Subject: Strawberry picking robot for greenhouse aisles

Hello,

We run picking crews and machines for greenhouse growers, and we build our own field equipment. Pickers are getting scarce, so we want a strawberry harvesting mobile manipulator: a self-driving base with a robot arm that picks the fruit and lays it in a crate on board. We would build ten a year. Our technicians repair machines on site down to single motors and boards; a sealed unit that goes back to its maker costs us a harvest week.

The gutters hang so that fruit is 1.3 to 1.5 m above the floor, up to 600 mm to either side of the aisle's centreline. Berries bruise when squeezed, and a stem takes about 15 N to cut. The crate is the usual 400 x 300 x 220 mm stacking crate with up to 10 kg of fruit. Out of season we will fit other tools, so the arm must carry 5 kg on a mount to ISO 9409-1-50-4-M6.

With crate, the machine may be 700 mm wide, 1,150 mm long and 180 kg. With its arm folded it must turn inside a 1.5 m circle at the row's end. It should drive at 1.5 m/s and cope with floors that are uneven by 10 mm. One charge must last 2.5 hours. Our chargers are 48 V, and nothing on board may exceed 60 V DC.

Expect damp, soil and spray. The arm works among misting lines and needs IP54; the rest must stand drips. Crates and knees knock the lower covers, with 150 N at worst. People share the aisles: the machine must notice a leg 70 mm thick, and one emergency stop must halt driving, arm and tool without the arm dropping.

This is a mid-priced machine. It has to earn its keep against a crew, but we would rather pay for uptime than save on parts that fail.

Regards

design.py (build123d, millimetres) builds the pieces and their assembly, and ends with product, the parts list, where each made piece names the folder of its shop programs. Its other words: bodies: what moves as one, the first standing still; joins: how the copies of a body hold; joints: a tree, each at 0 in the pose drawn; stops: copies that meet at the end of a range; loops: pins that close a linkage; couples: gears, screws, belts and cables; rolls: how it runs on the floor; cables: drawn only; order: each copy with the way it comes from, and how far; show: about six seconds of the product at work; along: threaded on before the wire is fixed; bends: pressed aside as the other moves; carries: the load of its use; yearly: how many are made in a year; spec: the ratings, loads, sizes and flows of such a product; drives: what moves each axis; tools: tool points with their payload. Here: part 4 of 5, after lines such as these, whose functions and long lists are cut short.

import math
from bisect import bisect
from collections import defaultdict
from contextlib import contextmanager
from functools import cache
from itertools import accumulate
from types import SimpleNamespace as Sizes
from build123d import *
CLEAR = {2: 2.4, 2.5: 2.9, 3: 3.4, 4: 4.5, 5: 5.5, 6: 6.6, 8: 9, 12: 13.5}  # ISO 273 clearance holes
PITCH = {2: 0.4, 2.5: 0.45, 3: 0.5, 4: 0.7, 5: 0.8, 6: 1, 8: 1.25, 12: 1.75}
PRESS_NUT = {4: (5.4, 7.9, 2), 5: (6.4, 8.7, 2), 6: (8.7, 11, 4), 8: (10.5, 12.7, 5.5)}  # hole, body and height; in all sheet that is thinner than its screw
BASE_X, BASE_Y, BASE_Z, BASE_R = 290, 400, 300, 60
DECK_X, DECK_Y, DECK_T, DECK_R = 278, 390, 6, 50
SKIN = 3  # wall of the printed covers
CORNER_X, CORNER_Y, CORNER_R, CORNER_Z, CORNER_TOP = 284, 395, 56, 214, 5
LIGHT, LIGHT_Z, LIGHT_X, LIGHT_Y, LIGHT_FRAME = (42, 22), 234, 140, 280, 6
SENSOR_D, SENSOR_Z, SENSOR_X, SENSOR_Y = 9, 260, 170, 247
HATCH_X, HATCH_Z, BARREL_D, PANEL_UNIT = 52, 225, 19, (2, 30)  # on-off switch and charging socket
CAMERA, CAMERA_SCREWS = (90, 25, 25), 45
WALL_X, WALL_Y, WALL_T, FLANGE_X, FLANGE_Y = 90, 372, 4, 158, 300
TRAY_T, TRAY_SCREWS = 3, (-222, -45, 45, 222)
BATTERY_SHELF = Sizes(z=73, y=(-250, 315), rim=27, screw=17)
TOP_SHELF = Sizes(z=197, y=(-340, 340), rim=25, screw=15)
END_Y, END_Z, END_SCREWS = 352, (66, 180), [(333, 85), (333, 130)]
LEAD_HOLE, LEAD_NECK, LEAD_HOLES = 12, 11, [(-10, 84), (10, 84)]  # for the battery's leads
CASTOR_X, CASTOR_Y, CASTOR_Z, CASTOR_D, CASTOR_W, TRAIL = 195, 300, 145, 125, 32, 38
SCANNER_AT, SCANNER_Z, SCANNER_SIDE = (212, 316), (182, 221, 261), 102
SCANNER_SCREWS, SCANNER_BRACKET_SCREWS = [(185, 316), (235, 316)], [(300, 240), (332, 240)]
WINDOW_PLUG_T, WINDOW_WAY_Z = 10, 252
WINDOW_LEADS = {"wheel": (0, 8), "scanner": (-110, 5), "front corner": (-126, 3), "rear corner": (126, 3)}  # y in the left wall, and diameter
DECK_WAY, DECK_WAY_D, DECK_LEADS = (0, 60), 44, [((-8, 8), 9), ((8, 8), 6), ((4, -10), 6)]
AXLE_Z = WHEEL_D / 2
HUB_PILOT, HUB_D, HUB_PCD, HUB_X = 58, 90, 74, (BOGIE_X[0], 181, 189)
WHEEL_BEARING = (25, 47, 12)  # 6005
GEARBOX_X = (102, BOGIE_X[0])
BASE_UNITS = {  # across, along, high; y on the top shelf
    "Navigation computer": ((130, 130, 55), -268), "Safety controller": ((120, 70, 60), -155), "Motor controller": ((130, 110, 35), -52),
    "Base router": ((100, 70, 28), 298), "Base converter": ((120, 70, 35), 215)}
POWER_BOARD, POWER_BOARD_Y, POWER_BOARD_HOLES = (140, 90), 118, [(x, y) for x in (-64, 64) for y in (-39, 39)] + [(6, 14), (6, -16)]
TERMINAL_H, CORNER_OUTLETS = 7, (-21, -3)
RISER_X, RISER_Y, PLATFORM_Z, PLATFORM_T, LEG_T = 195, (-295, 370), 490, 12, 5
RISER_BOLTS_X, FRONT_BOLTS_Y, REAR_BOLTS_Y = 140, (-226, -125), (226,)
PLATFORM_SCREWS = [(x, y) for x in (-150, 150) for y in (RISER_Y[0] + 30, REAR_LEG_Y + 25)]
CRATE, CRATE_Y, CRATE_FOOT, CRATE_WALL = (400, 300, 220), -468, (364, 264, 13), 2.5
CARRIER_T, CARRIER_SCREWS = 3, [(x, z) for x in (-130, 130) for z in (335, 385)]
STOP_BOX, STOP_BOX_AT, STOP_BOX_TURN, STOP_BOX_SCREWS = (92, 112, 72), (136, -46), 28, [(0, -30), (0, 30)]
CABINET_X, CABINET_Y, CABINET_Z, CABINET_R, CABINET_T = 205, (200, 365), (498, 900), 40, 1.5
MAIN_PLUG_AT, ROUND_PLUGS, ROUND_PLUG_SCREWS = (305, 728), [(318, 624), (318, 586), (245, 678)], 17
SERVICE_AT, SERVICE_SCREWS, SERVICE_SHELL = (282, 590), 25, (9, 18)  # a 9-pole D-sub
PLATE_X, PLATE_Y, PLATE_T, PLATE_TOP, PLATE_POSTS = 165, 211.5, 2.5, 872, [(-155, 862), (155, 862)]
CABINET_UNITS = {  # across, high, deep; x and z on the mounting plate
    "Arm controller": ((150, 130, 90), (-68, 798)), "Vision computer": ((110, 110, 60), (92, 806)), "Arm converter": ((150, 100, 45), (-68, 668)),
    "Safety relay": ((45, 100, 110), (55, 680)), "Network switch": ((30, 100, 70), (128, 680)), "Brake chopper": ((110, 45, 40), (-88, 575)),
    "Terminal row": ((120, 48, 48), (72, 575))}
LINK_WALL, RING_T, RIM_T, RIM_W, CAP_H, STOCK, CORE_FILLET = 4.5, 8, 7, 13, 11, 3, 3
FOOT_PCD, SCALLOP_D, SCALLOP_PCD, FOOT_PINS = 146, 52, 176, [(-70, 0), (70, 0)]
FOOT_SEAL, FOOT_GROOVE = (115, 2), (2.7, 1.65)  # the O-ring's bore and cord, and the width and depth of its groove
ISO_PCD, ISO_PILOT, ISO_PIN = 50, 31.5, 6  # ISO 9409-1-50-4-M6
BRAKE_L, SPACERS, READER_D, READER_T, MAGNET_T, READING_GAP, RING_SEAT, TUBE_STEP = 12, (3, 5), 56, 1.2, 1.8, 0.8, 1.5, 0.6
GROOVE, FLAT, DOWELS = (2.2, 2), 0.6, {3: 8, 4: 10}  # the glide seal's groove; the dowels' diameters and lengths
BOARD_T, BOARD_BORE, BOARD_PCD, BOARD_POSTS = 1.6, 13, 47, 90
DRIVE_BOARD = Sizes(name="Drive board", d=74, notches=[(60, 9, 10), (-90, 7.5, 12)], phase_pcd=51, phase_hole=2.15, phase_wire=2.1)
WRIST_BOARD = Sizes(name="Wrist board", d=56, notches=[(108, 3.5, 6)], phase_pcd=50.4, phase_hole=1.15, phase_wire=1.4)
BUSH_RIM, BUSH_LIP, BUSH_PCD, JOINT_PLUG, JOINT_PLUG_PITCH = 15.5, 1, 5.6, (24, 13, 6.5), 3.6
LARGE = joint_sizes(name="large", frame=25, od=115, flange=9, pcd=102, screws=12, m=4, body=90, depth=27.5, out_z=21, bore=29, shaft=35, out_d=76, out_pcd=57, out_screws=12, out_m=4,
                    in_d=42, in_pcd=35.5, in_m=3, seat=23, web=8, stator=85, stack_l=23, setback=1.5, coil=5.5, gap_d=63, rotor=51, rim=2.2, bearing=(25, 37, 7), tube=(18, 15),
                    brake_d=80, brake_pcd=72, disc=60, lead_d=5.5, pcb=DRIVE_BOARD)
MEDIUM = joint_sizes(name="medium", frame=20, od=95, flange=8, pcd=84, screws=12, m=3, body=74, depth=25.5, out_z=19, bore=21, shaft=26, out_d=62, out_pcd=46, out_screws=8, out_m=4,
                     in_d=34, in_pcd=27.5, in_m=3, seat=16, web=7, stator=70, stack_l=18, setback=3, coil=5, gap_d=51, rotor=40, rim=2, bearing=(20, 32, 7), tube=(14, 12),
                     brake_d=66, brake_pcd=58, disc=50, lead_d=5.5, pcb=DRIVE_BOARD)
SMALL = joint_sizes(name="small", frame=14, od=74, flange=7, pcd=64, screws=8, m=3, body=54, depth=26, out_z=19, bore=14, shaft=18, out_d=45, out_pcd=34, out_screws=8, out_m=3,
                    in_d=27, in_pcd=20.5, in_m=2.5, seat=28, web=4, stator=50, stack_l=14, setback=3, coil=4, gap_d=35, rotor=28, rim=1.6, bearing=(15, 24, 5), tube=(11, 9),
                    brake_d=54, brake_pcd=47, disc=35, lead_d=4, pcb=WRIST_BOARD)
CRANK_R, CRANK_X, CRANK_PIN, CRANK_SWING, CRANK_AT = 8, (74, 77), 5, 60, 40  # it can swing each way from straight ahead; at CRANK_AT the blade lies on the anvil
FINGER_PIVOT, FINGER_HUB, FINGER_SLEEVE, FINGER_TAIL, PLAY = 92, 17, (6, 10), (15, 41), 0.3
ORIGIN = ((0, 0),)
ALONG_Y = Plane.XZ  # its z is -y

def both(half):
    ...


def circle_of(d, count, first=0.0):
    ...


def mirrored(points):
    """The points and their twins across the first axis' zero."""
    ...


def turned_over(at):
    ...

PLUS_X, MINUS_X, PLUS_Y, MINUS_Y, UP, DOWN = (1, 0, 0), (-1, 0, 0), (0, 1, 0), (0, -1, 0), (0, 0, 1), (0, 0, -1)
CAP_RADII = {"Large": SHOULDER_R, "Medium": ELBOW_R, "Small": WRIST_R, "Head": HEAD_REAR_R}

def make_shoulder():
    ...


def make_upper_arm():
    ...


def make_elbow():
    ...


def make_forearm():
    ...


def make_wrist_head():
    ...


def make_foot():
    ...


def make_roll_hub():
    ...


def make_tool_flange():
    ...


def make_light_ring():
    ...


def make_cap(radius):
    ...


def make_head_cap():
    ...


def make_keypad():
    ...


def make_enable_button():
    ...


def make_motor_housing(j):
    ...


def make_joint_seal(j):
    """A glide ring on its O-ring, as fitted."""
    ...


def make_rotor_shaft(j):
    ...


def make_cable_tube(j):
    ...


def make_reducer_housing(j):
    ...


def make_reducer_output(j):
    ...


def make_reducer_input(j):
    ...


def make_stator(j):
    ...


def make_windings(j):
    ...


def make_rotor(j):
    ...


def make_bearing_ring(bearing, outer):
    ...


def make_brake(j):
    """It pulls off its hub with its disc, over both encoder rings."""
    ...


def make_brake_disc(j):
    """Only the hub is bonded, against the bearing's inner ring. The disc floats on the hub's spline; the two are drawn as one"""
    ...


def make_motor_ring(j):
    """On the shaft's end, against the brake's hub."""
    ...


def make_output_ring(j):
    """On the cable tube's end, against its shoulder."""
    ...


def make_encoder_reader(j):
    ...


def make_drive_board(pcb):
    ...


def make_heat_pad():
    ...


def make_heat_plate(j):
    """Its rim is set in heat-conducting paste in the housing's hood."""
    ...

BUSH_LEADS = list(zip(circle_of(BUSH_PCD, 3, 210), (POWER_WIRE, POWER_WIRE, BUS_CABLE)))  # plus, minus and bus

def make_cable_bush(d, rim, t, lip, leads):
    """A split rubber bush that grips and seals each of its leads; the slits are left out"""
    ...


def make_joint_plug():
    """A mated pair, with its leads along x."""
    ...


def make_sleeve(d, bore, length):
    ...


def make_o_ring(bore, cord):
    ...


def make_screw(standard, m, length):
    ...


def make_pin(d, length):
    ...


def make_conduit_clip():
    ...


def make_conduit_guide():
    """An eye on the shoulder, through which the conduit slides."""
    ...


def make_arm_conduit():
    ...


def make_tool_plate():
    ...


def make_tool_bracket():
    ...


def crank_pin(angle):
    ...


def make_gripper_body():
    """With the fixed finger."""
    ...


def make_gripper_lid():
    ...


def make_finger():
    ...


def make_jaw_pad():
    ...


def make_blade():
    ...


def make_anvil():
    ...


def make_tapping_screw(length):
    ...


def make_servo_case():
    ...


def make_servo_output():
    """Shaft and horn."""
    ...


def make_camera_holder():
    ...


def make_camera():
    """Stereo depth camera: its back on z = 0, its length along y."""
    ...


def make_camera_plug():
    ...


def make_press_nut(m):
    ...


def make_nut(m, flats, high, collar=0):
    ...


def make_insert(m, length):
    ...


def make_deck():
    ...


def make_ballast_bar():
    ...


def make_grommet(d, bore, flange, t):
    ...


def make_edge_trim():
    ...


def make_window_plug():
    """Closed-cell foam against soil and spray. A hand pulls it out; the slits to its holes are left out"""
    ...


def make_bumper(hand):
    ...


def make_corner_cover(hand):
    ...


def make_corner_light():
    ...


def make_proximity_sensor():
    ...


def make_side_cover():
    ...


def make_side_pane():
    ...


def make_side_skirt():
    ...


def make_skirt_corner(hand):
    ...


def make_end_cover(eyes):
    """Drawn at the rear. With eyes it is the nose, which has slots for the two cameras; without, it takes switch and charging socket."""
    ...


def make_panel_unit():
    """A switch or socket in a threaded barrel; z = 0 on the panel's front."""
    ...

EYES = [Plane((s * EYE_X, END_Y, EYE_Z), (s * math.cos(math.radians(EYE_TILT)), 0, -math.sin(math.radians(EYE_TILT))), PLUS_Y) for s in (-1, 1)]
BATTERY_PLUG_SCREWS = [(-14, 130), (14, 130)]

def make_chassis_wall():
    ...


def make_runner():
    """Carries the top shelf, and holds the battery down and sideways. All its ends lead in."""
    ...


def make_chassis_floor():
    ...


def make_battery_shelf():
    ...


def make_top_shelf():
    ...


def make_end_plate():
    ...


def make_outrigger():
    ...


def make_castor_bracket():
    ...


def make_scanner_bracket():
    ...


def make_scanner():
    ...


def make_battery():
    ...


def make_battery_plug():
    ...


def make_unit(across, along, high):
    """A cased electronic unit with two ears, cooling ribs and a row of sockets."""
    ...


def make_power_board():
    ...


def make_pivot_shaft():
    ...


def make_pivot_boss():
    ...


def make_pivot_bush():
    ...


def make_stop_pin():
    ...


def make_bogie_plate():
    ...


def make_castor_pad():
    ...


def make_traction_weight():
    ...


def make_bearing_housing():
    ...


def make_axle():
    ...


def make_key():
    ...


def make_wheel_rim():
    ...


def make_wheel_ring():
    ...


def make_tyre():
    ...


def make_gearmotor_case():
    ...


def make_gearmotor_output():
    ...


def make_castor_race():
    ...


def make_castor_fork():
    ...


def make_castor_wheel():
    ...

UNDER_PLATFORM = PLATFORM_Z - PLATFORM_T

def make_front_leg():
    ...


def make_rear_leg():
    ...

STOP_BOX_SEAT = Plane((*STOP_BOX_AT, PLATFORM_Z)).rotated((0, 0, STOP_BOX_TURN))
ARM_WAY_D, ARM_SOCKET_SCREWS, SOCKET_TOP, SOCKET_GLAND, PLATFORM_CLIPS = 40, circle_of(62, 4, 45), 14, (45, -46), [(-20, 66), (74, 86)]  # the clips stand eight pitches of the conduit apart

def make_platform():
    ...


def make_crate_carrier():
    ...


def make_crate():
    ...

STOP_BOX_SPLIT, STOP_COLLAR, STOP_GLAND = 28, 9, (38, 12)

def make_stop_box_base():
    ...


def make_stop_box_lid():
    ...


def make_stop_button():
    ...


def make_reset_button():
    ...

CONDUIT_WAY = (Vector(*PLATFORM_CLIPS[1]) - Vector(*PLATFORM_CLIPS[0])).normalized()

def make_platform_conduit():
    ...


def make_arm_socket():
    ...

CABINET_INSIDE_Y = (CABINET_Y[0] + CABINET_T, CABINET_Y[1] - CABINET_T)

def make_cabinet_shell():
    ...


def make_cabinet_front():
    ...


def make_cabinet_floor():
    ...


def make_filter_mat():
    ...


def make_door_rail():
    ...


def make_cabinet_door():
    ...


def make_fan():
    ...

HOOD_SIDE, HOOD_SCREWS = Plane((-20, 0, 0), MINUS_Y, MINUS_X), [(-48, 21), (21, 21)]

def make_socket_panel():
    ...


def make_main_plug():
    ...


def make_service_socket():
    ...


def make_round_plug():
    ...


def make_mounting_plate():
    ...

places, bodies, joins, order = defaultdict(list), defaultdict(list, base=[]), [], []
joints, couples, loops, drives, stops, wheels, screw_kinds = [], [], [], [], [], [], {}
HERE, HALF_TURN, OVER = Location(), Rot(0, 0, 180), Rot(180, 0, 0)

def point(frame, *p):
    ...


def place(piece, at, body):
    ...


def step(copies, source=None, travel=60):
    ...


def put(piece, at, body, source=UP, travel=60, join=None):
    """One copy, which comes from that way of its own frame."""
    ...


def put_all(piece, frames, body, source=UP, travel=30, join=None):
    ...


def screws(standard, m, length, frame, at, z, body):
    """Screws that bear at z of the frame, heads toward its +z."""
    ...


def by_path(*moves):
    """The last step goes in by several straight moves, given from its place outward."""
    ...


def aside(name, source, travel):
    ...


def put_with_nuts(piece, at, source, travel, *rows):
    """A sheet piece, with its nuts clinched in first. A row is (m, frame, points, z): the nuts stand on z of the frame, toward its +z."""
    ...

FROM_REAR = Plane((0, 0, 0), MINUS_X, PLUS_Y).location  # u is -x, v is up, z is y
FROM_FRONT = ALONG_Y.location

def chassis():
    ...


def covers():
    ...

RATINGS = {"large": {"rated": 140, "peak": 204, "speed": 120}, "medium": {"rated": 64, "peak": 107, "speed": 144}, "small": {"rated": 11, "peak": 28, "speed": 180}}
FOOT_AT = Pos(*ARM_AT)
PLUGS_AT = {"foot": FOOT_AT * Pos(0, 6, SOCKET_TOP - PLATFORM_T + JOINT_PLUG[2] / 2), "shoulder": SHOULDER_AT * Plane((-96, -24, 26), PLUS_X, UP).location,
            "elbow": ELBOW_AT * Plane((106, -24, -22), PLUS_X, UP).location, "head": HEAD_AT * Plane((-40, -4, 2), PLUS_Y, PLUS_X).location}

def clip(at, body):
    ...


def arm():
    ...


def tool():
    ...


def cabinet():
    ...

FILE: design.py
def top_module():
    front, rear = ((8, OVER, turned_over(PLATFORM_SCREWS[k::2]), LEG_T - UNDER_PLATFORM) for k in (0, 1))
    put_with_nuts("Front leg", HERE, UP, 60, front, (6, FROM_REAR, CARRIER_SCREWS, RISER_Y[0] + LEG_T))
    put_with_nuts("Rear leg", HERE, UP, 60, rear)
    screws("ISO7380", 8, 20, HERE, mirrored([(RISER_BOLTS_X, y) for y in FRONT_BOLTS_Y + REAR_BOLTS_Y]), BASE_Z + LEG_T, "base")
    with aside("platform", list(UP), 30):
        plate = put("Platform", HERE, "base")
        put_all("Foot pin", [FOOT_AT * Pos(x, y, -PLATFORM_T) for x, y in FOOT_PINS], "base", UP, 25, (plate, "press"))
        box = STOP_BOX_SEAT.location
        step([place("Stop box base", box, "base"), place("Stop box lid", box, "base"), place("Stop button", box * Pos(0, 22, STOP_BOX[2] + STOP_COLLAR), "base"), place("Reset button", box * Pos(0, -22, STOP_BOX[2]), "base")], list(UP), 20)
        screws("ISO4762", 4, 18, box * OVER, STOP_BOX_SCREWS, PLATFORM_T, "base")
    screws("ISO10642", 8, 25, HERE, PLATFORM_SCREWS, PLATFORM_Z, "base")
    cabinet()
    arm()
    with aside("arm socket", list(DOWN), 30):  # the waist's pigtail hangs through the platform, and is mated below it
        inlet = put("Arm socket", FOOT_AT * Pos(0, 0, -PLATFORM_T), "base")
        put("Joint plug", PLUGS_AT["foot"], "base", UP, 10, (inlet, "rests"))
    by_path((0, 0, -35), (300, 0, 0))
    screws("ISO4762", 4, 12, FOOT_AT * OVER, ARM_SOCKET_SCREWS, PLATFORM_T + 4, "base")
    by_path((0, 0, -80), (300, 0, 0))
    tool()
    (ax, ay), (bx, by) = PLATFORM_CLIPS
    clips = [clip(Pos(x, y, PLATFORM_Z) * Rot(0, 0, math.degrees(math.atan2(by - ay, bx - ax))), "base") for x, y in PLATFORM_CLIPS]
    conduit = put("Platform conduit", HERE, "base")
    by_path((0, 0, 21), CONDUIT_WAY * 340)
    joins.extend([conduit, name, "snap"] for name in clips)
    carrier = put("Crate carrier", HERE, "base", MINUS_Y, 40)
    screws("ISO7380", 6, 12, FROM_FRONT, CARRIER_SCREWS, CARRIER_T - RISER_Y[0], "base")
    put("Crate", Pos(0, CRATE_Y, BASE_Z + CARRIER_T), "base", UP, 40, (carrier, "rests"))


chassis()
covers()
top_module()


def copies(piece, shape):
    return [at * shape for at in places[piece]]


if __name__ == "__main__":
    assembly = Compound(children=[
        *copies("Foot", make_foot()),  # Foot
        *copies("Foot seal", make_o_ring(*FOOT_SEAL)),  # Foot seal
        *copies("Shoulder", make_shoulder()),  # Shoulder
        *copies("Upper arm", make_upper_arm()),  # Upper arm
        *copies("Elbow", make_elbow()),  # Elbow
        *copies("Forearm", make_forearm()),  # Forearm
        *copies("Wrist head", make_wrist_head()),  # Wrist head
        *copies("Roll hub", make_roll_hub()),  # Roll hub
        *copies("Tool flange", make_tool_flange()),  # Tool flange
        *copies("Light ring", make_light_ring()),  # Light ring
        *copies("Head cap", make_head_cap()),  # Head cap
        *copies("Keypad", make_keypad()),  # Keypad
        *copies("Enable button", make_enable_button()),  # Enable button
        *copies("Drive board", make_drive_board(DRIVE_BOARD)),  # Drive board
        *copies("Wrist board", make_drive_board(WRIST_BOARD)),  # Wrist board
        *copies("Board bush", make_cable_bush(BOARD_BORE, BUSH_RIM, BOARD_T, BUSH_LIP, BUSH_LEADS)),  # Board bush
        *copies("Heat pad", make_heat_pad()),  # Heat pad
        *copies("Large heat plate", make_heat_plate(LARGE)),  # Large heat plate
        *copies("Medium heat plate", make_heat_plate(MEDIUM)),  # Medium heat plate
        *copies("Joint plug", make_joint_plug()),  # Joint plug
        *copies("Dowel 3", make_pin(3, DOWELS[3])),  # Dowel 3
        *copies("Dowel 4", make_pin(4, DOWELS[4])),  # Dowel 4
        *copies("Large motor housing", make_motor_housing(LARGE)),  # Large motor housing
        *copies("Large rotor shaft", make_rotor_shaft(LARGE)),  # Large rotor shaft
        *copies("Large cable tube", make_cable_tube(LARGE)),  # Large cable tube
        *copies("Large reducer housing", make_reducer_housing(LARGE)),  # Large reducer housing
        *copies("Large reducer output", make_reducer_output(LARGE)),  # Large reducer output
        *copies("Large reducer input", make_reducer_input(LARGE)),  # Large reducer input
        *copies("Large stator", make_stator(LARGE)),  # Large stator
        *copies("Large windings", make_windings(LARGE)),  # Large windings
        *copies("Large rotor", make_rotor(LARGE)),  # Large rotor
        *copies("Large brake", make_brake(LARGE)),  # Large brake
        *copies("Large brake disc", make_brake_disc(LARGE)),  # Large brake disc
        *copies("Large encoder reader", make_encoder_reader(LARGE)),  # Large encoder reader
        *copies("Large bearing outer ring", make_bearing_ring(LARGE.bearing, True)),  # Large bearing outer ring
        *copies("Large bearing inner ring", make_bearing_ring(LARGE.bearing, False)),  # Large bearing inner ring
        *copies("Large motor encoder ring", make_motor_ring(LARGE)),  # Large motor encoder ring
        *copies("Large output encoder ring", make_output_ring(LARGE)),  # Large output encoder ring
        *copies("Large joint seal", make_joint_seal(LARGE)),  # Large joint seal
        *copies("Large cap", make_cap(CAP_RADII["Large"])),  # Large cap
        *copies("Medium motor housing", make_motor_housing(MEDIUM)),  # Medium motor housing
        *copies("Medium rotor shaft", make_rotor_shaft(MEDIUM)),  # Medium rotor shaft
        *copies("Medium cable tube", make_cable_tube(MEDIUM)),  # Medium cable tube
        *copies("Medium reducer housing", make_reducer_housing(MEDIUM)),  # Medium reducer housing
        *copies("Medium reducer output", make_reducer_output(MEDIUM)),  # Medium reducer output
        *copies("Medium reducer input", make_reducer_input(MEDIUM)),  # Medium reducer input
        *copies("Medium stator", make_stator(MEDIUM)),  # Medium stator
        *copies("Medium windings", make_windings(MEDIUM)),  # Medium windings
        *copies("Medium rotor", make_rotor(MEDIUM)),  # Medium rotor
        *copies("Medium brake", make_brake(MEDIUM)),  # Medium brake
        *copies("Medium brake disc", make_brake_disc(MEDIUM)),  # Medium brake disc
        *copies("Medium encoder reader", make_encoder_reader(MEDIUM)),  # Medium encoder reader
        *copies("Medium bearing outer ring", make_bearing_ring(MEDIUM.bearing, True)),  # Medium bearing outer ring
        *copies("Medium bearing inner ring", make_bearing_ring(MEDIUM.bearing, False)),  # Medium bearing inner ring
        *copies("Medium motor encoder ring", make_motor_ring(MEDIUM)),  # Medium motor encoder ring
        *copies("Medium output encoder ring", make_output_ring(MEDIUM)),  # Medium output encoder ring
        *copies("Medium joint seal", make_joint_seal(MEDIUM)),  # Medium joint seal
        *copies("Medium cap", make_cap(CAP_RADII["Medium"])),  # Medium cap
        *copies("Small motor housing", make_motor_housing(SMALL)),  # Small motor housing
        *copies("Small rotor shaft", make_rotor_shaft(SMALL)),  # Small rotor shaft
        *copies("Small cable tube", make_cable_tube(SMALL)),  # Small cable tube
        *copies("Small reducer housing", make_reducer_housing(SMALL)),  # Small reducer housing
        *copies("Small reducer output", make_reducer_output(SMALL)),  # Small reducer output
        *copies("Small reducer input", make_reducer_input(SMALL)),  # Small reducer input
        *copies("Small stator", make_stator(SMALL)),  # Small stator
        *copies("Small windings", make_windings(SMALL)),  # Small windings
        *copies("Small rotor", make_rotor(SMALL)),  # Small rotor
        *copies("Small brake", make_brake(SMALL)),  # Small brake
        *copies("Small brake disc", make_brake_disc(SMALL)),  # Small brake disc
        *copies("Small encoder reader", make_encoder_reader(SMALL)),  # Small encoder reader
        *copies("Small bearing outer ring", make_bearing_ring(SMALL.bearing, True)),  # Small bearing outer ring
        *copies("Small bearing inner ring", make_bearing_ring(SMALL.bearing, False)),  # Small bearing inner ring
        *copies("Small motor encoder ring", make_motor_ring(SMALL)),  # Small motor encoder ring
        *copies("Small output encoder ring", make_output_ring(SMALL)),  # Small output encoder ring
        *copies("Small joint seal", make_joint_seal(SMALL)),  # Small joint seal
        *copies("Small cap", make_cap(CAP_RADII["Small"])),  # Small cap
        *copies("Large cap seal", make_o_ring(2 * (CAP_RADII["Large"] - RIM_W) - 2.5, 1.5)),  # Large cap seal
        *copies("Medium cap seal", make_o_ring(2 * (CAP_RADII["Medium"] - RIM_W) - 2.5, 1.5)),  # Medium cap seal
        *copies("Small cap seal", make_o_ring(2 * (CAP_RADII["Small"] - RIM_W) - 2.5, 1.5)),  # Small cap seal
        *copies("Head cap seal", make_o_ring(2 * (CAP_RADII["Head"] - RIM_W) - 2.5, 1.5)),  # Head cap seal
        *copies("Spacer 3", make_sleeve(5, 2.7, SPACERS[0])),  # Spacer 3
        *copies("Spacer 5", make_sleeve(5, 2.7, SPACERS[1])),  # Spacer 5
        *copies("Spacer 8", make_sleeve(6, 3.2, 8)),  # Spacer 8
        *copies("Conduit clip", make_conduit_clip()),  # Conduit clip
        *copies("Arm conduit", make_arm_conduit()),  # Arm conduit
        *copies("Platform conduit", make_platform_conduit()),  # Platform conduit
        *copies("Tool bracket", make_tool_bracket()),  # Tool bracket
        *copies("Gripper body", make_gripper_body()),  # Gripper body
        *copies("Gripper lid", make_gripper_lid()),  # Gripper lid
        *copies("Camera holder", make_camera_holder()),  # Camera holder
        *copies("Jaw pad", make_jaw_pad()),  # Jaw pad
        *copies("Blade", make_blade()),  # Blade
        *copies("Servo case", make_servo_case()),  # Servo case
        *copies("Servo output", make_servo_output()),  # Servo output
        *copies("Finger", make_finger()),  # Finger
        *copies("Tool plate", make_tool_plate()),  # Tool plate
        *copies("Finger sleeve", make_sleeve(FINGER_SLEEVE[0], 3.2, FINGER_SLEEVE[1])),  # Finger sleeve
        *copies("Tapping screw", make_tapping_screw(6.5)),  # Tapping screw
        *copies("Anvil", make_anvil()),  # Anvil
        *copies("Anvil screw", make_tapping_screw(9.5)),  # Anvil screw
        *copies("Depth camera", make_camera()),  # Depth camera
        *copies("Camera plug", make_camera_plug()),  # Camera plug
        *copies("Flange pin", make_pin(ISO_PIN, 12)),  # Flange pin
        *copies("Foot pin", make_pin(6, 20)),  # Foot pin
        *copies("Insert M3", make_insert(3, 6)),  # Insert M3
        *copies("Insert M4", make_insert(4, 6)),  # Insert M4
        *copies("Deck", make_deck()),  # Deck
        *copies("Ballast bar", make_ballast_bar()),  # Ballast bar
        *copies("Side cover", make_side_cover()),  # Side cover
        *copies("Side pane", make_side_pane()),  # Side pane
        *copies("Side skirt", make_side_skirt()),  # Side skirt
        *copies("Corner light", make_corner_light()),  # Corner light
        *copies("Proximity sensor", make_proximity_sensor()),  # Proximity sensor
        *copies("Bumper A", make_bumper(1)),  # Bumper A
        *copies("Corner cover A", make_corner_cover(1)),  # Corner cover A
        *copies("Skirt corner A", make_skirt_corner(1)),  # Skirt corner A
        *copies("Bumper B", make_bumper(-1)),  # Bumper B
        *copies("Corner cover B", make_corner_cover(-1)),  # Corner cover B
        *copies("Skirt corner B", make_skirt_corner(-1)),  # Skirt corner B
        *copies("Nose", make_end_cover(True)),  # Nose
        *copies("Rear hatch", make_end_cover(False)),  # Rear hatch
        *copies("Chassis wall", make_chassis_wall()),  # Chassis wall
        *copies("Chassis floor", make_chassis_floor()),  # Chassis floor
        *copies("Battery shelf", make_battery_shelf()),  # Battery shelf
        *copies("Top shelf", make_top_shelf()),  # Top shelf
        *copies("End plate", make_end_plate()),  # End plate
        *copies("Outrigger", make_outrigger()),  # Outrigger
        *copies("Castor bracket", make_castor_bracket()),  # Castor bracket
        *copies("Scanner bracket", make_scanner_bracket()),  # Scanner bracket
        *copies("Battery", make_battery()),  # Battery
        *copies("Battery plug", make_battery_plug()),  # Battery plug
        *copies("Power board", make_power_board()),  # Power board
        *copies("Pivot shaft", make_pivot_shaft()),  # Pivot shaft
        *copies("Pivot boss", make_pivot_boss()),  # Pivot boss
        *copies("Pivot bush", make_pivot_bush()),  # Pivot bush
        *copies("Stop pin", make_stop_pin()),  # Stop pin
        *copies("Bogie plate", make_bogie_plate()),  # Bogie plate
        *copies("Castor pad", make_castor_pad()),  # Castor pad
        *copies("Traction weight", make_traction_weight()),  # Traction weight
        *copies("Bearing housing", make_bearing_housing()),  # Bearing housing
        *copies("Axle", make_axle()),  # Axle
        *copies("Wheel rim", make_wheel_rim()),  # Wheel rim
        *copies("Wheel ring", make_wheel_ring()),  # Wheel ring
        *copies("Tyre", make_tyre()),  # Tyre
        *copies("Gearmotor case", make_gearmotor_case()),  # Gearmotor case
        *copies("Gearmotor output", make_gearmotor_output()),  # Gearmotor output
        *copies("Castor race", make_castor_race()),  # Castor race
        *copies("Castor fork", make_castor_fork()),  # Castor fork
        *copies("Castor wheel", make_castor_wheel()),  # Castor wheel
        *copies("Laser scanner", make_scanner()),  # Laser scanner
        *copies("Axle key", make_key()),  # Axle key
        *copies("Pivot washer", make_sleeve(30, 8.4, 2)),  # Pivot washer
        *copies("Axle washer", make_sleeve(30, 6.4, 2)),  # Axle washer
        *copies("Wheel bearing outer ring", make_bearing_ring(WHEEL_BEARING, True)),  # Wheel bearing outer ring
        *copies("Wheel bearing inner ring", make_bearing_ring(WHEEL_BEARING, False)),  # Wheel bearing inner ring
        *copies("Navigation computer", make_unit(*BASE_UNITS["Navigation computer"][0])),  # Navigation computer
        *copies("Safety controller", make_unit(*BASE_UNITS["Safety controller"][0])),  # Safety controller
        *copies("Motor controller", make_unit(*BASE_UNITS["Motor controller"][0])),  # Motor controller
        *copies("Base router", make_unit(*BASE_UNITS["Base router"][0])),  # Base router
        *copies("Base converter", make_unit(*BASE_UNITS["Base converter"][0])),  # Base converter
        *copies("Front leg", make_front_leg()),  # Front leg
        *copies("Rear leg", make_rear_leg()),  # Rear leg
        *copies("Platform", make_platform()),  # Platform
        *copies("Crate carrier", make_crate_carrier()),  # Crate carrier
        *copies("Crate", make_crate()),  # Crate
        *copies("Stop box base", make_stop_box_base()),  # Stop box base
        *copies("Stop box lid", make_stop_box_lid()),  # Stop box lid
        *copies("Stop button", make_stop_button()),  # Stop button
        *copies("Reset button", make_reset_button()),  # Reset button
        *copies("Cabinet shell", make_cabinet_shell()),  # Cabinet shell
        *copies("Cabinet front", make_cabinet_front()),  # Cabinet front
        *copies("Cabinet floor", make_cabinet_floor()),  # Cabinet floor
        *copies("Cabinet door", make_cabinet_door()),  # Cabinet door
        *copies("Door rail", make_door_rail()),  # Door rail
        *copies("Socket panel", make_socket_panel()),  # Socket panel
        *copies("Mounting plate", make_mounting_plate()),  # Mounting plate
        *copies("Fan", make_fan()),  # Fan
        *copies("Main plug", make_main_plug()),  # Main plug
        *copies("Service socket", make_service_socket()),  # Service socket
        *copies("Round plug", make_round_plug()),  # Round plug
        *copies("Cabinet spacer", make_sleeve(24, CLEAR[6], CABINET_Z[0] - PLATFORM_Z)),  # Cabinet spacer
        *copies("Arm controller", make_unit(*CABINET_UNITS["Arm controller"][0])),  # Arm controller
        *copies("Vision computer", make_unit(*CABINET_UNITS["Vision computer"][0])),  # Vision computer
        *copies("Arm converter", make_unit(*CABINET_UNITS["Arm converter"][0])),  # Arm converter
        *copies("Safety relay", make_unit(*CABINET_UNITS["Safety relay"][0])),  # Safety relay
        *copies("Network switch", make_unit(*CABINET_UNITS["Network switch"][0])),  # Network switch
        *copies("Brake chopper", make_unit(*CABINET_UNITS["Brake chopper"][0])),  # Brake chopper
        *copies("Terminal row", make_unit(*CABINET_UNITS["Terminal row"][0])),  # Terminal row
        *copies("Conduit guide", make_conduit_guide()),  # Conduit guide
        *copies("Arm socket", make_arm_socket()),  # Arm socket
        *copies("Edge trim", make_edge_trim()),  # Edge trim
        *copies("Deck grommet", make_cable_bush(DECK_WAY_D, DECK_WAY_D + 4, DECK_T, 2, DECK_LEADS)),  # Deck grommet
        *copies("Window plug", make_window_plug()),  # Window plug
        *copies("Runner", make_runner()),  # Runner
        *copies("Filter mat", make_filter_mat()),  # Filter mat
        *copies("Lead grommet", make_grommet(LEAD_HOLE, 8, 16, TRAY_T)),  # Lead grommet
        *copies("Supply plug", make_round_plug()),  # Supply plug
        *copies("On-off switch", make_panel_unit()),  # On-off switch
        *copies("Charging socket", make_panel_unit()),  # Charging socket
        *copies("Panel nut", make_nut(BARREL_D, 22, 2.5)),  # Panel nut
        *copies("Fan nut", make_nut(4, 7, 3.2, 1.8)),  # Fan nut
        *copies("Weld post", make_sleeve(10, 5, PLATE_Y - CABINET_INSIDE_Y[0])),  # Weld post
        *copies("Press nut M4", make_press_nut(4)),  # Press nut M4
        *copies("Press nut M5", make_press_nut(5)),  # Press nut M5
        *copies("Press nut M6", make_press_nut(6)),  # Press nut M6
        *copies("Press nut M8", make_press_nut(8)),  # Press nut M8
        *copies("Countersunk screw M3x8", make_screw("ISO10642", 3, 8)),  # Countersunk screw M3x8
        *copies("Countersunk screw M3x10", make_screw("ISO10642", 3, 10)),  # Countersunk screw M3x10
        *copies("Countersunk screw M3x20", make_screw("ISO10642", 3, 20)),  # Countersunk screw M3x20
        *copies("Countersunk screw M4x10", make_screw("ISO10642", 4, 10)),  # Countersunk screw M4x10
        *copies("Countersunk screw M4x30", make_screw("ISO10642", 4, 30)),  # Countersunk screw M4x30
        *copies("Countersunk screw M6x14", make_screw("ISO10642", 6, 14)),  # Countersunk screw M6x14
        *copies("Countersunk screw M8x25", make_screw("ISO10642", 8, 25)),  # Countersunk screw M8x25
        *copies("Hexagon screw M12x25", make_screw("ISO4017", 12, 25)),  # Hexagon screw M12x25
        *copies("Cap screw M2.5x8", make_screw("ISO4762", 2.5, 8)),  # Cap screw M2.5x8
        *copies("Cap screw M2.5x10", make_screw("ISO4762", 2.5, 10)),  # Cap screw M2.5x10
        *copies("Cap screw M2.5x12", make_screw("ISO4762", 2.5, 12)),  # Cap screw M2.5x12
        *copies("Cap screw M3x6", make_screw("ISO4762", 3, 6)),  # Cap screw M3x6
        *copies("Cap screw M3x8", make_screw("ISO4762", 3, 8)),  # Cap screw M3x8
        *copies("Cap screw M3x10", make_screw("ISO4762", 3, 10)),  # Cap screw M3x10
        *copies("Cap screw M3x14", make_screw("ISO4762", 3, 14)),  # Cap screw M3x14
        *copies("Cap screw M3x30", make_screw("ISO4762", 3, 30)),  # Cap screw M3x30
        *copies("Cap screw M3x40", make_screw("ISO4762", 3, 40)),  # Cap screw M3x40
        *copies("Cap screw M3x45", make_screw("ISO4762", 3, 45)),  # Cap screw M3x45
        *copies("Cap screw M4x12", make_screw("ISO4762", 4, 12)),  # Cap screw M4x12
        *copies("Cap screw M4x14", make_screw("ISO4762", 4, 14)),  # Cap screw M4x14
        *copies("Cap screw M4x18", make_screw("ISO4762", 4, 18)),  # Cap screw M4x18
        *copies("Cap screw M4x40", make_screw("ISO4762", 4, 40)),  # Cap screw M4x40
        *copies("Cap screw M6x22", make_screw("ISO4762", 6, 22)),  # Cap screw M6x22
        *copies("Cap screw M6x25", make_screw("ISO4762", 6, 25)),  # Cap screw M6x25

        *copies("Cap screw M6x30", make_screw("ISO4762", 6, 30)),  # Cap screw M6x30
        *copies("Cap screw M6x70", make_screw("ISO4762", 6, 70)),  # Cap screw M6x70
        *copies("Cap screw M8x20", make_screw("ISO4762", 8, 20)),  # Cap screw M8x20
        *copies("Cap screw M8x25", make_screw("ISO4762", 8, 25)),  # Cap screw M8x25
        *copies("Button screw M2.5x6", make_screw("ISO7380", 2.5, 6)),  # Button screw M2.5x6
        *copies("Button screw M3x6", make_screw("ISO7380", 3, 6)),  # Button screw M3x6
        *copies("Button screw M4x6", make_screw("ISO7380", 4, 6)),  # Button screw M4x6
        *copies("Button screw M4x8", make_screw("ISO7380", 4, 8)),  # Button screw M4x8
        *copies("Button screw M4x10", make_screw("ISO7380", 4, 10)),  # Button screw M4x10
        *copies("Button screw M4x12", make_screw("ISO7380", 4, 12)),  # Button screw M4x12
        *copies("Button screw M5x10", make_screw("ISO7380", 5, 10)),  # Button screw M5x10
        *copies("Button screw M6x10", make_screw("ISO7380", 6, 10)),  # Button screw M6x10
        *copies("Button screw M6x12", make_screw("ISO7380", 6, 12)),  # Button screw M6x12
        *copies("Button screw M6x16", make_screw("ISO7380", 6, 16)),  # Button screw M6x16
        *copies("Button screw M6x25", make_screw("ISO7380", 6, 25)),  # Button screw M6x25
        *copies("Button screw M8x18", make_screw("ISO7380", 8, 18)),  # Button screw M8x18
        *copies("Button screw M8x20", make_screw("ISO7380", 8, 20)),  # Button screw M8x20
    ])


def made(name, material, finish, folder=None):
    return {name: {"folder": folder or name.lower().replace(" ", "_"), "material": material, "finish": finish}}


def bought(name, sold_as, finish=None, material=None, grams=None, **more):
    return {name: {key: value for key, value in dict(bought=sold_as, finish=finish, material=material, grams=grams, **more).items() if value}}


def tapped(m, at, z, on=Plane.XY):
    return [{"male": False, "d": m, "pitch": PITCH[m], "from": point(on.location, u, v, z[0]), "to": point(on.location, u, v, z[1])} for u, v in at]


def joint_pieces(j, series, gear_grams, motor_torque, motor_grams, brake_torque, bearing):
    size = j.name.capitalize()
    rating = RATINGS[j.name]
    gear = f"strain wave reducer, hollow unit {j.frame}{series} with crossed roller bearing, 100 to 1, {rating['rated']} N m average, {rating['peak']} N m peak, bore {j.bore}"
    motor = f"frameless torque motor {j.stator} x {j.stack_l}, bore {j.rotor}, 48 V, {motor_torque} N m at {rating['speed'] * 100 // 6} rpm"
    brake = f"spring-applied brake {brake_torque} N m, 24 V 5 W, {j.brake_d} x {BRAKE_L}, its disc floating on a splined hub, bore {j.tail}"
    encoder = f"dual absolute magnetic encoder with concentric rings, 19 bit, 3.3 V, bores {j.tail} and {j.tube[0] - TUBE_STEP:g}"
    return {
        **made(f"{size} motor housing", ALUMINIUM, "aluminium"), **made(f"{size} rotor shaft", "steel C45", "blackened steel"), **made(f"{size} cable tube", ALUMINIUM, "aluminium"),
        **made(f"{size} cap", "PA12", WHITE),
        **bought(f"{size} reducer housing", gear, "grey steel", "alloy steel", gear_grams[0]),
        **bought(f"{size} reducer output", gear, "bright steel", "bearing steel", gear_grams[1], threads=tapped(j.out_m, circle_of(j.out_pcd, j.out_screws), (j.face, j.face - 8))),
        **bought(f"{size} reducer input", gear, "bright steel", "alloy steel", gear_grams[2], threads=tapped(j.in_m, circle_of(j.in_pcd, 6), (j.input, j.input + 5))),
        **bought(f"{size} stator", motor, "steel", "laminated silicon steel", motor_grams[0]), **bought(f"{size} windings", motor, "copper", "copper, potted", motor_grams[1]),
        **bought(f"{size} rotor", motor, "nickel", "steel ring with neodymium magnets", motor_grams[2]),
        **bought(f"{size} bearing outer ring", f"BEARING {bearing}"), **bought(f"{size} bearing inner ring", f"BEARING {bearing}"),
        **bought(f"{size} brake", brake, "zinc steel", "mild steel S235", round((j.brake_d ** 2 - j.ring_d ** 2) / 18), threads=tapped(2.5, circle_of(BOARD_PCD, 3, BOARD_POSTS), (j.brake, j.brake + 6))),
        **bought(f"{size} brake disc", brake, "black linings", "steel hub, disc with linings", j.disc * 2 // 3),
        **bought(f"{size} encoder reader", encoder, "green", "FR4", 5),
        **bought(f"{size} motor encoder ring", encoder, "black", "steel with a magnetic track", 9), **bought(f"{size} output encoder ring", encoder, "black", "steel with a magnetic track", 3),
        **bought(f"{size} joint seal", f"rotary glide seal for aluminium bores, polyethylene ring on an O-ring, bore {j.skirt}, groove {j.od - 2 * GROOVE[1]:g} x {GROOVE[0]}", "white plastic", "rubber NBR under UHMW-PE", round(j.od / 60, 1))}


ALUMINIUM, STEEL, CAST = "aluminium 6061-T6", "mild steel S235", "aluminium A356"  # the castings in temper T6
WHITE, GREY, BLACK, ZINC = "#ebe9e4 paint", "#5b5e60 paint", "#17181a paint", "zinc steel"
GEARMOTOR = "brushless servo gear motor 48 V 400 W, right angle, 15 to 1, hollow shaft 20, with encoder and power-off brake"
CASTOR, STOP_STATION = "swivel castor 125 x 32, bolt hole M12, 150 kg", "emergency stop station, 40 mm head, 2 NC, with reset button and M4 inserts"
SERVO_UNIT = "low-profile micro servo 23.5 x 10 x 17, 7.4 V, steel gears, 0.45 N m, with aluminium horn"
UNITS = {"Navigation computer": ("navigation computer 24 V 40 W, two CAN ports, passively cooled", 1100), "Safety controller": ("two-channel safety controller 24 V 6 W", 450),
         "Motor controller": ("two-axis brushless motor controller 48 V, 2 x 30 A, 24 V logic, CAN, with safe torque off and brake outputs", 700), "Base router": ("wireless router and switch 24 V 5 W", 280),
         "Base converter": ("DC/DC converter 48 V to 24 V, 150 W", 480), "Arm controller": ("arm motion controller 24 V 25 W, CAN FD, with a 7.4 V 3 A servo output", 1500),
         "Vision computer": ("embedded vision computer 24 V 40 W", 900), "Arm converter": ("DC/DC converter 48 V to 24 V, 200 W, fused", 700),
         "Safety relay": ("two-channel safety contactor 48 V 32 A with precharge, and two force-guided paths of 24 V 6 A, manual reset", 420), "Network switch": ("network switch, 5 ports, 24 V 3 W", 250),
         "Brake chopper": ("brake chopper 57 V with resistor 100 W and thermal switch", 330), "Terminal row": ("fused terminal row on 35 mm rail, 48 V and 24 V, 32 A", 260)}

pieces = {
    **{k: v for name in ("Shoulder", "Upper arm", "Elbow", "Forearm", "Wrist head") for k, v in made(name, CAST, WHITE).items()},
    **made("Foot", ALUMINIUM, WHITE), **bought("Foot seal", f"ORING {FOOT_SEAL[0]}x{FOOT_SEAL[1]}"), **made("Roll hub", ALUMINIUM, "aluminium"), **made("Tool flange", ALUMINIUM, "aluminium"), **made("Light ring", "acrylic", "#4fb08a plastic"),
    **made("Head cap", "PA12", WHITE), **made("Drive board", "FR4", "green"), **made("Wrist board", "FR4", "green"), **made("Power board", "FR4", "green"), **made("Conduit clip", "PA12", "black plastic"),
    **joint_pieces(LARGE, ", high-torque series,", (1500, 440, 135), 2.4, (291, 170, 191), 2, 6805), **joint_pieces(MEDIUM, ", high-torque series,", (990, 290, 82), 1.25, (161, 110, 112), 1, 6804),
    **joint_pieces(SMALL, "", (500, 150, 49), 0.42, (69, 43, 42), 0.4, 6802),
    **{k: v for size, r in CAP_RADII.items() for k, v in bought(f"{size} cap seal", f"ORING {2 * (r - RIM_W) - 2.5:g}x1.5").items()},
    **made("Large heat plate", ALUMINIUM, "aluminium"), **made("Medium heat plate", ALUMINIUM, "aluminium"), **made("Heat pad", "silicone", "grey rubber"),  # heat-conducting sheet, 3 W/m K
    **bought("Board bush", "split rubber cable bush for a 13 mm hole, three leads", "black rubber", "rubber", 0.6), **bought("Dowel 3", f"ISO2338 3x{DOWELS[3]}"), **bought("Dowel 4", f"ISO2338 4x{DOWELS[4]}"),
    **bought("Joint plug", "keyed in-line plug pair with crimp contacts, 2 x 20 A and 6 signal poles", "#d8b21c plastic", "PA6", 3),
    **made("Anvil", "acetal (POM)", "black plastic"), **bought("Anvil screw", "TAPPING 2.2x9.5"),
    **made("Runner", "PA12", "black plastic"), **made("Window plug", "foam", "black rubber"), **bought("Filter mat", "air filter mat G3, 168 x 74 x 10", "white felt", "polyester felt", 3),
    **bought("Keypad", "membrane keypad, five keys, 40 round, self-adhesive", "#e4e2de plastic", "PET", 4), **bought("Enable button", "flat enabling switch 25 round, bonded, with a stem for its leads", "#8c8c8a plastic", "PA6", 3),
    **bought("Spacer 3", "spacer sleeve 5 x 2.7 x 3", "brass", "brass", 0.4), **bought("Spacer 5", "spacer sleeve 5 x 2.7 x 5", "brass", "brass", 0.6), **bought("Spacer 8", "spacer sleeve 6 x 3.2 x 8", "brass", "brass", 1.4),
    **bought("Arm conduit", "corrugated conduit 34.5 x 29, polyamide", "black plastic", "PA6", 35), **bought("Platform conduit", "corrugated conduit 34.5 x 29, polyamide, long", "black plastic", "PA6", 110),
    **made("Conduit guide", "PA12", "black plastic"), **bought("Arm socket", "circular flange connector with plug and pigtail, 2 x 40 A and 12 signals", "nickel", "aluminium", 110),
    **made("Tool bracket", "PA12", "white plastic"), **made("Gripper body", "PA12", "black plastic"), **made("Gripper lid", "PA12", "black plastic"), **made("Camera holder", "PA12", "#45474a plastic"),
    **made("Finger", "PA12", "black plastic"), **made("Tool plate", ALUMINIUM, WHITE), **bought("Finger sleeve", "spacer sleeve 6 x 3.2 x 10", "brass", "brass", 1.7),
    **bought("Jaw pad", "self-adhesive silicone sponge pad 18 x 5.5 x 4, food grade", "black rubber", "silicone foam", 0.1), **bought("Blade", "hardened stainless trimming blade 20 x 11 x 0.6, two holes", "steel", "stainless steel 420", 1),
    **bought("Tapping screw", "TAPPING 2.2x6.5"), **bought("Fan nut", "ISO10511 M4"), **bought("Flange pin", "ISO2338 6x12"), **bought("Foot pin", "ISO2338 6x20"),
    **{k: v for m in (4, 5, 6) for k, v in bought(f"Press nut M{m}", f"CLINCH M{m}").items()},
    **bought("Press nut M8", "self-clinching nut M8 for a 10.5 hole", ZINC, "case-hardening steel 16MnCr5", 3.5, threads=tapped(8, ORIGIN, (PRESS_NUT[8][2], -0.9))),
    **bought("Weld post", "weld stud with inside thread M5, 10 x 10", "steel", STEEL, 4.6, threads=tapped(5, ORIGIN, (PLATE_Y - CABINET_INSIDE_Y[0], 0))),
    **{k: v for name, sold_as, grams in (("On-off switch", "latching push button in a 19 mm barrel, sealed, with plug-in leads, 60 V 5 A", 25), ("Charging socket", "panel socket 19 mm with dust cap, two female contacts 60 V 15 A and two pilot contacts", 20))
       for k, v in bought(name, sold_as, "stainless steel", "stainless steel 304", grams, threads=[{"male": True, "d": BARREL_D, "pitch": 1, "from": [0, 0, 0], "to": [0, 0, -16]}]).items()},
    **bought("Panel nut", "hex lock nut M19x1, 22 across flats, 2.5 high", "nickel", "brass", 3.2, threads=[{"male": False, "d": BARREL_D, "pitch": 1, "from": [0, 0, 0], "to": [0, 0, 2.5]}]),
    **bought("Edge trim", "rubber edge trim for 4 mm sheet, 640 long", "black rubber", "rubber EPDM", 24), **bought("Lead grommet", "rubber grommet for a 12 mm hole, 12 x 8, 3 mm panel", "black rubber", "rubber", 1, flexible=True),
    **bought("Deck grommet", "split sealing grommet for hole 44, panel 6, for cables of 9, 6 and 6", "black rubber", "rubber EPDM", 19), **bought("Insert M3", "INSERT M3x6"), **bought("Insert M4", "INSERT M4x6"),
    **bought("Servo case", SERVO_UNIT, "black plastic", "PA6", 14), **bought("Servo output", SERVO_UNIT, "aluminium", "aluminium", 1.5, threads=tapped(2.5, [crank_pin(CRANK_AT)], CRANK_X[::-1], Plane.YZ)),
    **bought("Depth camera", "stereo depth camera 90 x 25 x 25, USB 5 V 3.5 W", "#202124 paint", "aluminium", 72, threads=tapped(3, [(-4, y) for y in both(CAMERA_SCREWS / 2)], (0, 5))),
    **bought("Camera plug", "moulded USB-C plug on the camera's lead", "black plastic", "PVC", 3),
    **made("Deck", ALUMINIUM, "#9c9d9c paint"), **made("Side cover", "aluminium 5052-H32", "#77787a paint"), **made("Side pane", "acrylic", "#9d9a94 plastic"), **made("Side skirt", "aluminium 5052-H32", GREY),
    **{k: v for hand in "AB" for name, finish in (("Bumper", "#2a2b2c paint"), ("Corner cover", GREY), ("Skirt corner", GREY)) for k, v in made(f"{name} {hand}", "PA12", finish).items()},
    **made("Nose", "PA12", GREY), **made("Rear hatch", "PA12", GREY),
    **bought("Corner light", "three-colour LED signal light 24 V 1 W with CAN node and sensor input, 42 x 22", "#e6e9ff plastic", "PC", 14), **bought("Proximity sensor", "infrared proximity sensor 24 V 0.3 W, switching output", "black plastic", "ABS", 3),
    **{k: v for name in ("Chassis floor", "Battery shelf", "Top shelf", "End plate", "Traction weight", "Wheel ring") for k, v in made(name, STEEL, ZINC).items()},
    **{k: v for name in ("Chassis wall", "Outrigger", "Castor bracket", "Scanner bracket", "Bogie plate", "Castor pad", "Pivot boss") for k, v in made(name, STEEL, "#2f3133 paint").items()},
    **made("Pivot shaft", "alloy steel 42CrMo4", "blackened steel"), **made("Stop pin", "alloy steel 42CrMo4", "blackened steel"), **made("Axle", "steel C45", "blackened steel"), **made("Bearing housing", ALUMINIUM, "aluminium"), **made("Wheel rim", ALUMINIUM, "aluminium"),
    **bought("Pivot bush", "polymer pivot bush 20 x 23 x 21.5 with collar 30", "grey plastic", "acetal (POM)", 4), **bought("Axle key", "low parallel key DIN 6885-3 6 x 4 x 40", "steel", "steel C45", 7),
    **bought("Pivot washer", "large washer 8.4 x 30 x 2", ZINC, STEEL, 10), **bought("Axle washer", "large washer 6.4 x 30 x 2", ZINC, STEEL, 10),
    **bought("Wheel bearing outer ring", "BEARING 6005"), **bought("Wheel bearing inner ring", "BEARING 6005"),
    **bought("Tyre", "polyurethane tyre 200 x 170 x 36, for bonding", "#3a3a3c rubber", "polyurethane", 380),
    **bought("Gearmotor case", GEARMOTOR, "black paint", "aluminium", 3900, threads=tapped(6, circle_of(HUB_PCD, 4, 45), (GEARBOX_X[1], GEARBOX_X[1] - 14))), **bought("Gearmotor output", GEARMOTOR, "steel", "alloy steel", 330),
    **bought("Castor race", CASTOR, ZINC, STEEL, 260, threads=tapped(12, ORIGIN, (CASTOR_Z, CASTOR_Z - 20))), **bought("Castor fork", CASTOR, BLACK, STEEL, 380), **bought("Castor wheel", CASTOR, "#4a4c4f rubber", "polyurethane on nylon", 380),
    **bought("Laser scanner", "safety laser scanner, 275 degrees, scan plane 50.5 from its base, 24 V 4 W", "#1c1c1e plastic", "PC", 670, threads=tapped(5, SCANNER_SCREWS, (SCANNER_Z[2], SCANNER_Z[2] - 9))),
    **bought("Battery", "cased lithium-ion battery pack 48 V 42 Ah with protection board, thermistor, 70 A fuse, switch input and charging port with 20 A fuse", "#b9bcc0 paint", "aluminium case", 17000),
    **bought("Battery plug", "two-pole battery plug and socket 80 A", "#3b3d40 plastic", "PA6", 220, threads=tapped(3, BATTERY_PLUG_SCREWS, (-END_Y, -END_Y - 9), ALONG_Y)),
    **{k: v for name, (sold_as, grams) in UNITS.items() for k, v in bought(name, sold_as, "#4a4e55 paint", "aluminium", grams).items()},
    **made("Ballast bar", STEEL, BLACK), **made("Front leg", STEEL, BLACK), **made("Rear leg", STEEL, BLACK), **made("Platform", ALUMINIUM, "#3c3d3f paint"), **made("Crate carrier", STEEL, GREY),
    **bought("Crate", "Euro stacking crate 400 x 300 x 220, food grade", "#8b8d90 plastic", "PP", 1350),
    **bought("Stop box base", STOP_STATION, "black plastic", "PC", 130, threads=tapped(4, STOP_BOX_SCREWS, (0, 8))), **bought("Stop box lid", STOP_STATION, "#e3c41c plastic", "PC", 80),
    **bought("Stop button", STOP_STATION, "#d2392c plastic", "PC", 40), **bought("Reset button", STOP_STATION, "black plastic", "PC", 20),
    **{k: v for name in ("Cabinet shell", "Cabinet front", "Cabinet floor", "Cabinet door", "Door rail", "Socket panel") for k, v in made(name, "steel DC01", WHITE).items()},
    **made("Mounting plate", "galvanised steel DX51D", ZINC), **bought("Cabinet spacer", "spacer sleeve 24 x 6.6 x 8", "aluminium", "aluminium", 9),
    **bought("Fan", "axial fan 80 x 80 x 25, 24 V 2.4 W, 64 m3/h", "black plastic", "PBT", 74),
    **bought("Main plug", "heavy-duty rectangular connector, 6 x 35 A and 12 signals, socket with hood and M4 inserts", "#1c1c1e plastic", "PA6", 320, threads=tapped(4, [(0, v) for v in both(55)], (0, 7)) + tapped(4, HOOD_SCREWS, (0, -8), HOOD_SIDE)),
    **bought("Service socket", "sealed 9-pole D-sub socket with M3 posts", "nickel", "steel and PBT", 8, threads=tapped(3, [(0, v) for v in both(SERVICE_SCREWS / 2)], (0, 6))),
    **{k: v for name, poles in (("Supply plug", "2 x 35 A"), ("Round plug", "14 signal poles, shielded"))
       for k, v in bought(name, f"circular flange connector with plug and M3 inserts, {poles}", "#1c1c1e plastic", "PA6", 45, threads=tapped(3, [(u, 0) for u in both(ROUND_PLUG_SCREWS)], (0, 6))).items()},
    **{name: {"bought": f"{standard} M{m}x{length}"} for name, (standard, m, length) in screw_kinds.items()}}

# Supply rails. Nothing on board is above 60 V; the charger stands outside.
#   48 V (54.6 V when full), 60 A: battery, battery plug, power board. Through its fuses: 30 A to the motor controller by relay K1, 30 A to the cabinet, 5 A to the base converter.
#     The on-off switch goes to the battery's protection board, which switches the pack's output and limits its inrush. The charging socket goes to the pack's 20 A charging port, by 2 x 2.5 mm2.
#   24 V, 6 A: base converter, power board; from there to navigation computer, safety controller, the motor controller's logic, router, corner lights and proximity sensors.
#   48 V, 20 A fuse: supply plug, terminal row, safety relay, main plug, arm socket, then from board to board by 2 x 1.5 mm2. The brake chopper hangs behind the safety relay, and cuts in at 57 V.
#   24 V, 8 A: arm converter, terminal row; from there to arm controller, vision computer, network switch and fan, and through a 1 A fuse and the bus cable to each board's logic.
#   24 V for the brakes, 2 A fuse: terminal row, the safety relay's first force-guided path, main plug, two wires of the bus cable. It is a net of its own on every board.
#   7.4 V, 3 A: arm controller, the safety relay's second force-guided path, round plug, gripper servo.
# Drivers and inputs
#   Wheel motors, their brakes and encoders: motor controller, one hybrid cable each. It takes speeds from the navigation computer and gives back odometry, by the first CAN port.
#   Corner lights: one four-core cable a corner, with 24 V and the second CAN port. Each light reads the proximity sensor beside it and reports it on that bus.
#   Scanners, stop station (two channels) and the charging socket's pilot: safety controller. With the charger plugged in, the wheels' torque stays off.
#   Nose cameras: navigation computer, USB. Tool camera: vision computer, USB. The servo's pulse: arm controller. Both tool leads run in the black conduit.
#   Each joint's motor, brake and encoder reader: its board (17 A peak, which the large motors take at 204 N m; 6 A in the wrist). Enable button: the fifth board; keypad: the sixth.
#   The stop button reaches the safety controller. That sets the wheels' safe torque off and drops the arm's safety relay, then K1, which thus opens without current.
#     The safety relay takes away motor, brake and servo supply together, so the brakes close by their springs and the blade stands, whatever a board or program does.
#     At a reset, relay K2 first charges the motor controller through 100 ohm; the safety relay does the same for the arm.
cables = []
WIRE, SHEATH, RED = "black rubber", "#9aa0a6 plastic", "#b3261e plastic"


def spots(body, frame, *points):
    return [(body, (frame * Pos(*p)).position) for p in points]


def fixed(*points):
    return spots("base", HERE, *points)


def add_cable(d, finish, through):
    cables.append({"d": d, "finish": finish, "through": [[body, [round(c, 2) for c in at], [round(c, 4) for c in along.normalized()]] for body, at, along in through]})


def laid(d, corners, finish=WIRE, bend=4):
    """A cable in straight runs between corners, with bends of so many diameters."""
    runs = [b[1] - a[1] for a, b in zip(corners, corners[1:])]
    through = [(*corners[0], runs[0])]
    room = [run.length * (0.9 if k in (0, len(runs) - 1) else 0.48) for k, run in enumerate(runs)]
    for k, ((body, at), before, after) in enumerate(zip(corners[1:], runs, runs[1:])):
        reach = min(bend * d * math.tan(math.radians(before.get_angle(after)) / 2), *room[k:k + 2])
        marks = [(at, after)] if reach < 0.3 else [(at - before.normalized() * reach, before), (at + after.normalized() * reach, after)]
        through += [(body, *mark) for mark in marks]
    add_cable(d, finish, through + [(*corners[-1], runs[-1])])


def curve(points, first=None, last=None):
    """A free hang through the points."""
    ways = [(b[1] - a[1]).normalized() for a, b in zip(points, points[1:])]
    return [(*p, along) for p, along in zip(points, [first or ways[0], *(a + b for a, b in zip(ways, ways[1:])), last or ways[-1]])]


def socket(name, k, row=0):
    """Socket k of a cased unit, counted from the middle of its row."""
    _, along, high = {**BASE_UNITS, **CABINET_UNITS}[name][0]
    return tuple((places[name][0] * Pos(k * 11, 8 + row - along / 2, high - 6)).position)


def patch(d, a, b, level, axis=2, finish=WIRE):
    """From one socket straight out to a level, across, and in again."""
    laid(d, fixed(a, *(tuple(level if i == axis else c for i, c in enumerate(p)) for p in (a, b)), b), finish)


def terminal(x, y):
    return (x, POWER_BOARD_Y + y, TOP_SHELF.z + TRAY_T + 8 + BOARD_T + TERMINAL_H)


def through_window(side, y, reach=35):
    return fixed(*((side * (WALL_X + x), y, WINDOW_WAY_Z) for x in (-WALL_T - reach, reach)))


def base_cables():
    plug_y, battery_y = END_Y + 12, BATTERY_SHELF.y[1] + 13
    for (lead_x, z), x, finish in zip(LEAD_HOLES, both(8), (RED, WIRE)):
        laid(6, fixed((lead_x, battery_y, z), (lead_x, plug_y + 4, z), (lead_x, plug_y + 4, 104)), finish)
        laid(6, fixed((x, plug_y, 166), (x, plug_y, 268), (x, POWER_BOARD_Y + 36, 268), terminal(x, 36)), finish)
        patch(5, terminal(x - 36, -36), socket("Motor controller", x / 16 - 4), 262, finish=finish)
    for d, x, finish in ((3, -HATCH_X, WIRE), (3.6, HATCH_X - 2, RED), (3.6, HATCH_X + 2, WIRE)):  # switch and charging socket, to the battery
        laid(d, fixed((x, BASE_Y - PANEL_UNIT[1], HATCH_Z), (x, 344.5, HATCH_Z), (x, 344.5, 150), (x, battery_y, 150)), finish)
    x, y, _ = end = socket("Safety controller", 4.6)
    laid(3, fixed((HATCH_X, BASE_Y - PANEL_UNIT[1], HATCH_Z + 4), (HATCH_X, 350, HATCH_Z + 4), (HATCH_X, 350, 288), (x, y, 288), end))  # the pilot
    patch(5, terminal(-50, 36), socket("Base converter", -3), 258)
    patch(5, socket("Base converter", 3), terminal(50, 36), 276)
    for x, name, k, level in ((8, "Safety controller", 1, 277), (20, "Navigation computer", 2, 284), (30, "Safety controller", 2.8, 277), (40, "Motor controller", 3.6, 268), (50, "Navigation computer", 3.2, 283)):
        patch(4, terminal(x, -36), socket(name, k), level)
    patch(4, terminal(62, 18), socket("Base router", 2), 250)
    patch(4, socket("Navigation computer", -1), socket("Base router", -2), 284)
    patch(4, socket("Navigation computer", 1), socket("Safety controller", 0), 272)
    patch(4, socket("Navigation computer", -3), socket("Motor controller", -2.9), 278)
    patch(4, socket("Safety controller", -1), socket("Motor controller", 0), 270)
    for side, name in ((1, "left"), (-1, "right")):
        (hole, d), (x, y, _) = WINDOW_LEADS["wheel"], (start := socket("Motor controller", 2 * side))
        laid(d, fixed(start, (x, y, 266)) + through_window(side, hole, 42) + fixed((side * 132, 120, WINDOW_WAY_Z - 20)) + spots(f"{name} bogie", HERE, (side * 132, 120, AXLE_Z + 29)))
        (hole, d), (x, y, _) = WINDOW_LEADS["scanner"], (start := socket("Safety controller", 3.6 * side))
        laid(d, fixed(start, (x, y, 278), (side * 28, side * hole, 270)) + through_window(side, side * hole, 24) + fixed((side * 180, -side * 200, 235), (side * 180, -side * (SCANNER_AT[1] - SCANNER_SIDE / 2), 235)))
        x, y, _ = start = socket("Navigation computer", 4.4 * side)
        eye = (HALF_TURN * EYES[side < 0].location * Pos(0, CAMERA[0] / 2 * (1 if EYES[side < 0].y_dir.Z > 0 else -1), 12)).position
        laid(4, fixed(start, (x, y, 276), (eye.X, eye.Y, 276), tuple(eye)))
    for sx, sy in mirrored([(1, -1), (1, 1)]):  # lights and proximity sensors
        corner_at = lambda *points: fixed(*((sx * x, sy * y, z) for x, y, z in points))
        (hole, d), (x, y, _) = WINDOW_LEADS["rear corner" if sy > 0 else "front corner"], (start := terminal(sx * 62, CORNER_OUTLETS[sy > 0]))
        side_x, end_y = CORNER_X - SKIN - 8, CORNER_Y - SKIN - 8
        laid(d, fixed(start, (x, y, 243)) + through_window(sx, hole, 19) + corner_at((240, 226, LIGHT_Z), (268, 245, LIGHT_Z), (side_x + 2, LIGHT_Y - 25, LIGHT_Z)))
        laid(d, corner_at((side_x + 4, LIGHT_Y - 12, LIGHT_Z + 14), (side_x + 4, LIGHT_Y - 12, SENSOR_Z), (side_x + 4, SENSOR_Y + 8, SENSOR_Z)))
        laid(d, corner_at((side_x + 2, LIGHT_Y + 25, LIGHT_Z), (side_x + 2, 352, LIGHT_Z), (242, end_y + 2, LIGHT_Z), (LIGHT_X + 25, end_y + 2, LIGHT_Z)))
        laid(d, corner_at((LIGHT_X + 8, end_y + 4, LIGHT_Z + 14), (LIGHT_X + 8, end_y + 4, SENSOR_Z), (SENSOR_X - 8, end_y + 4, SENSOR_Z)))
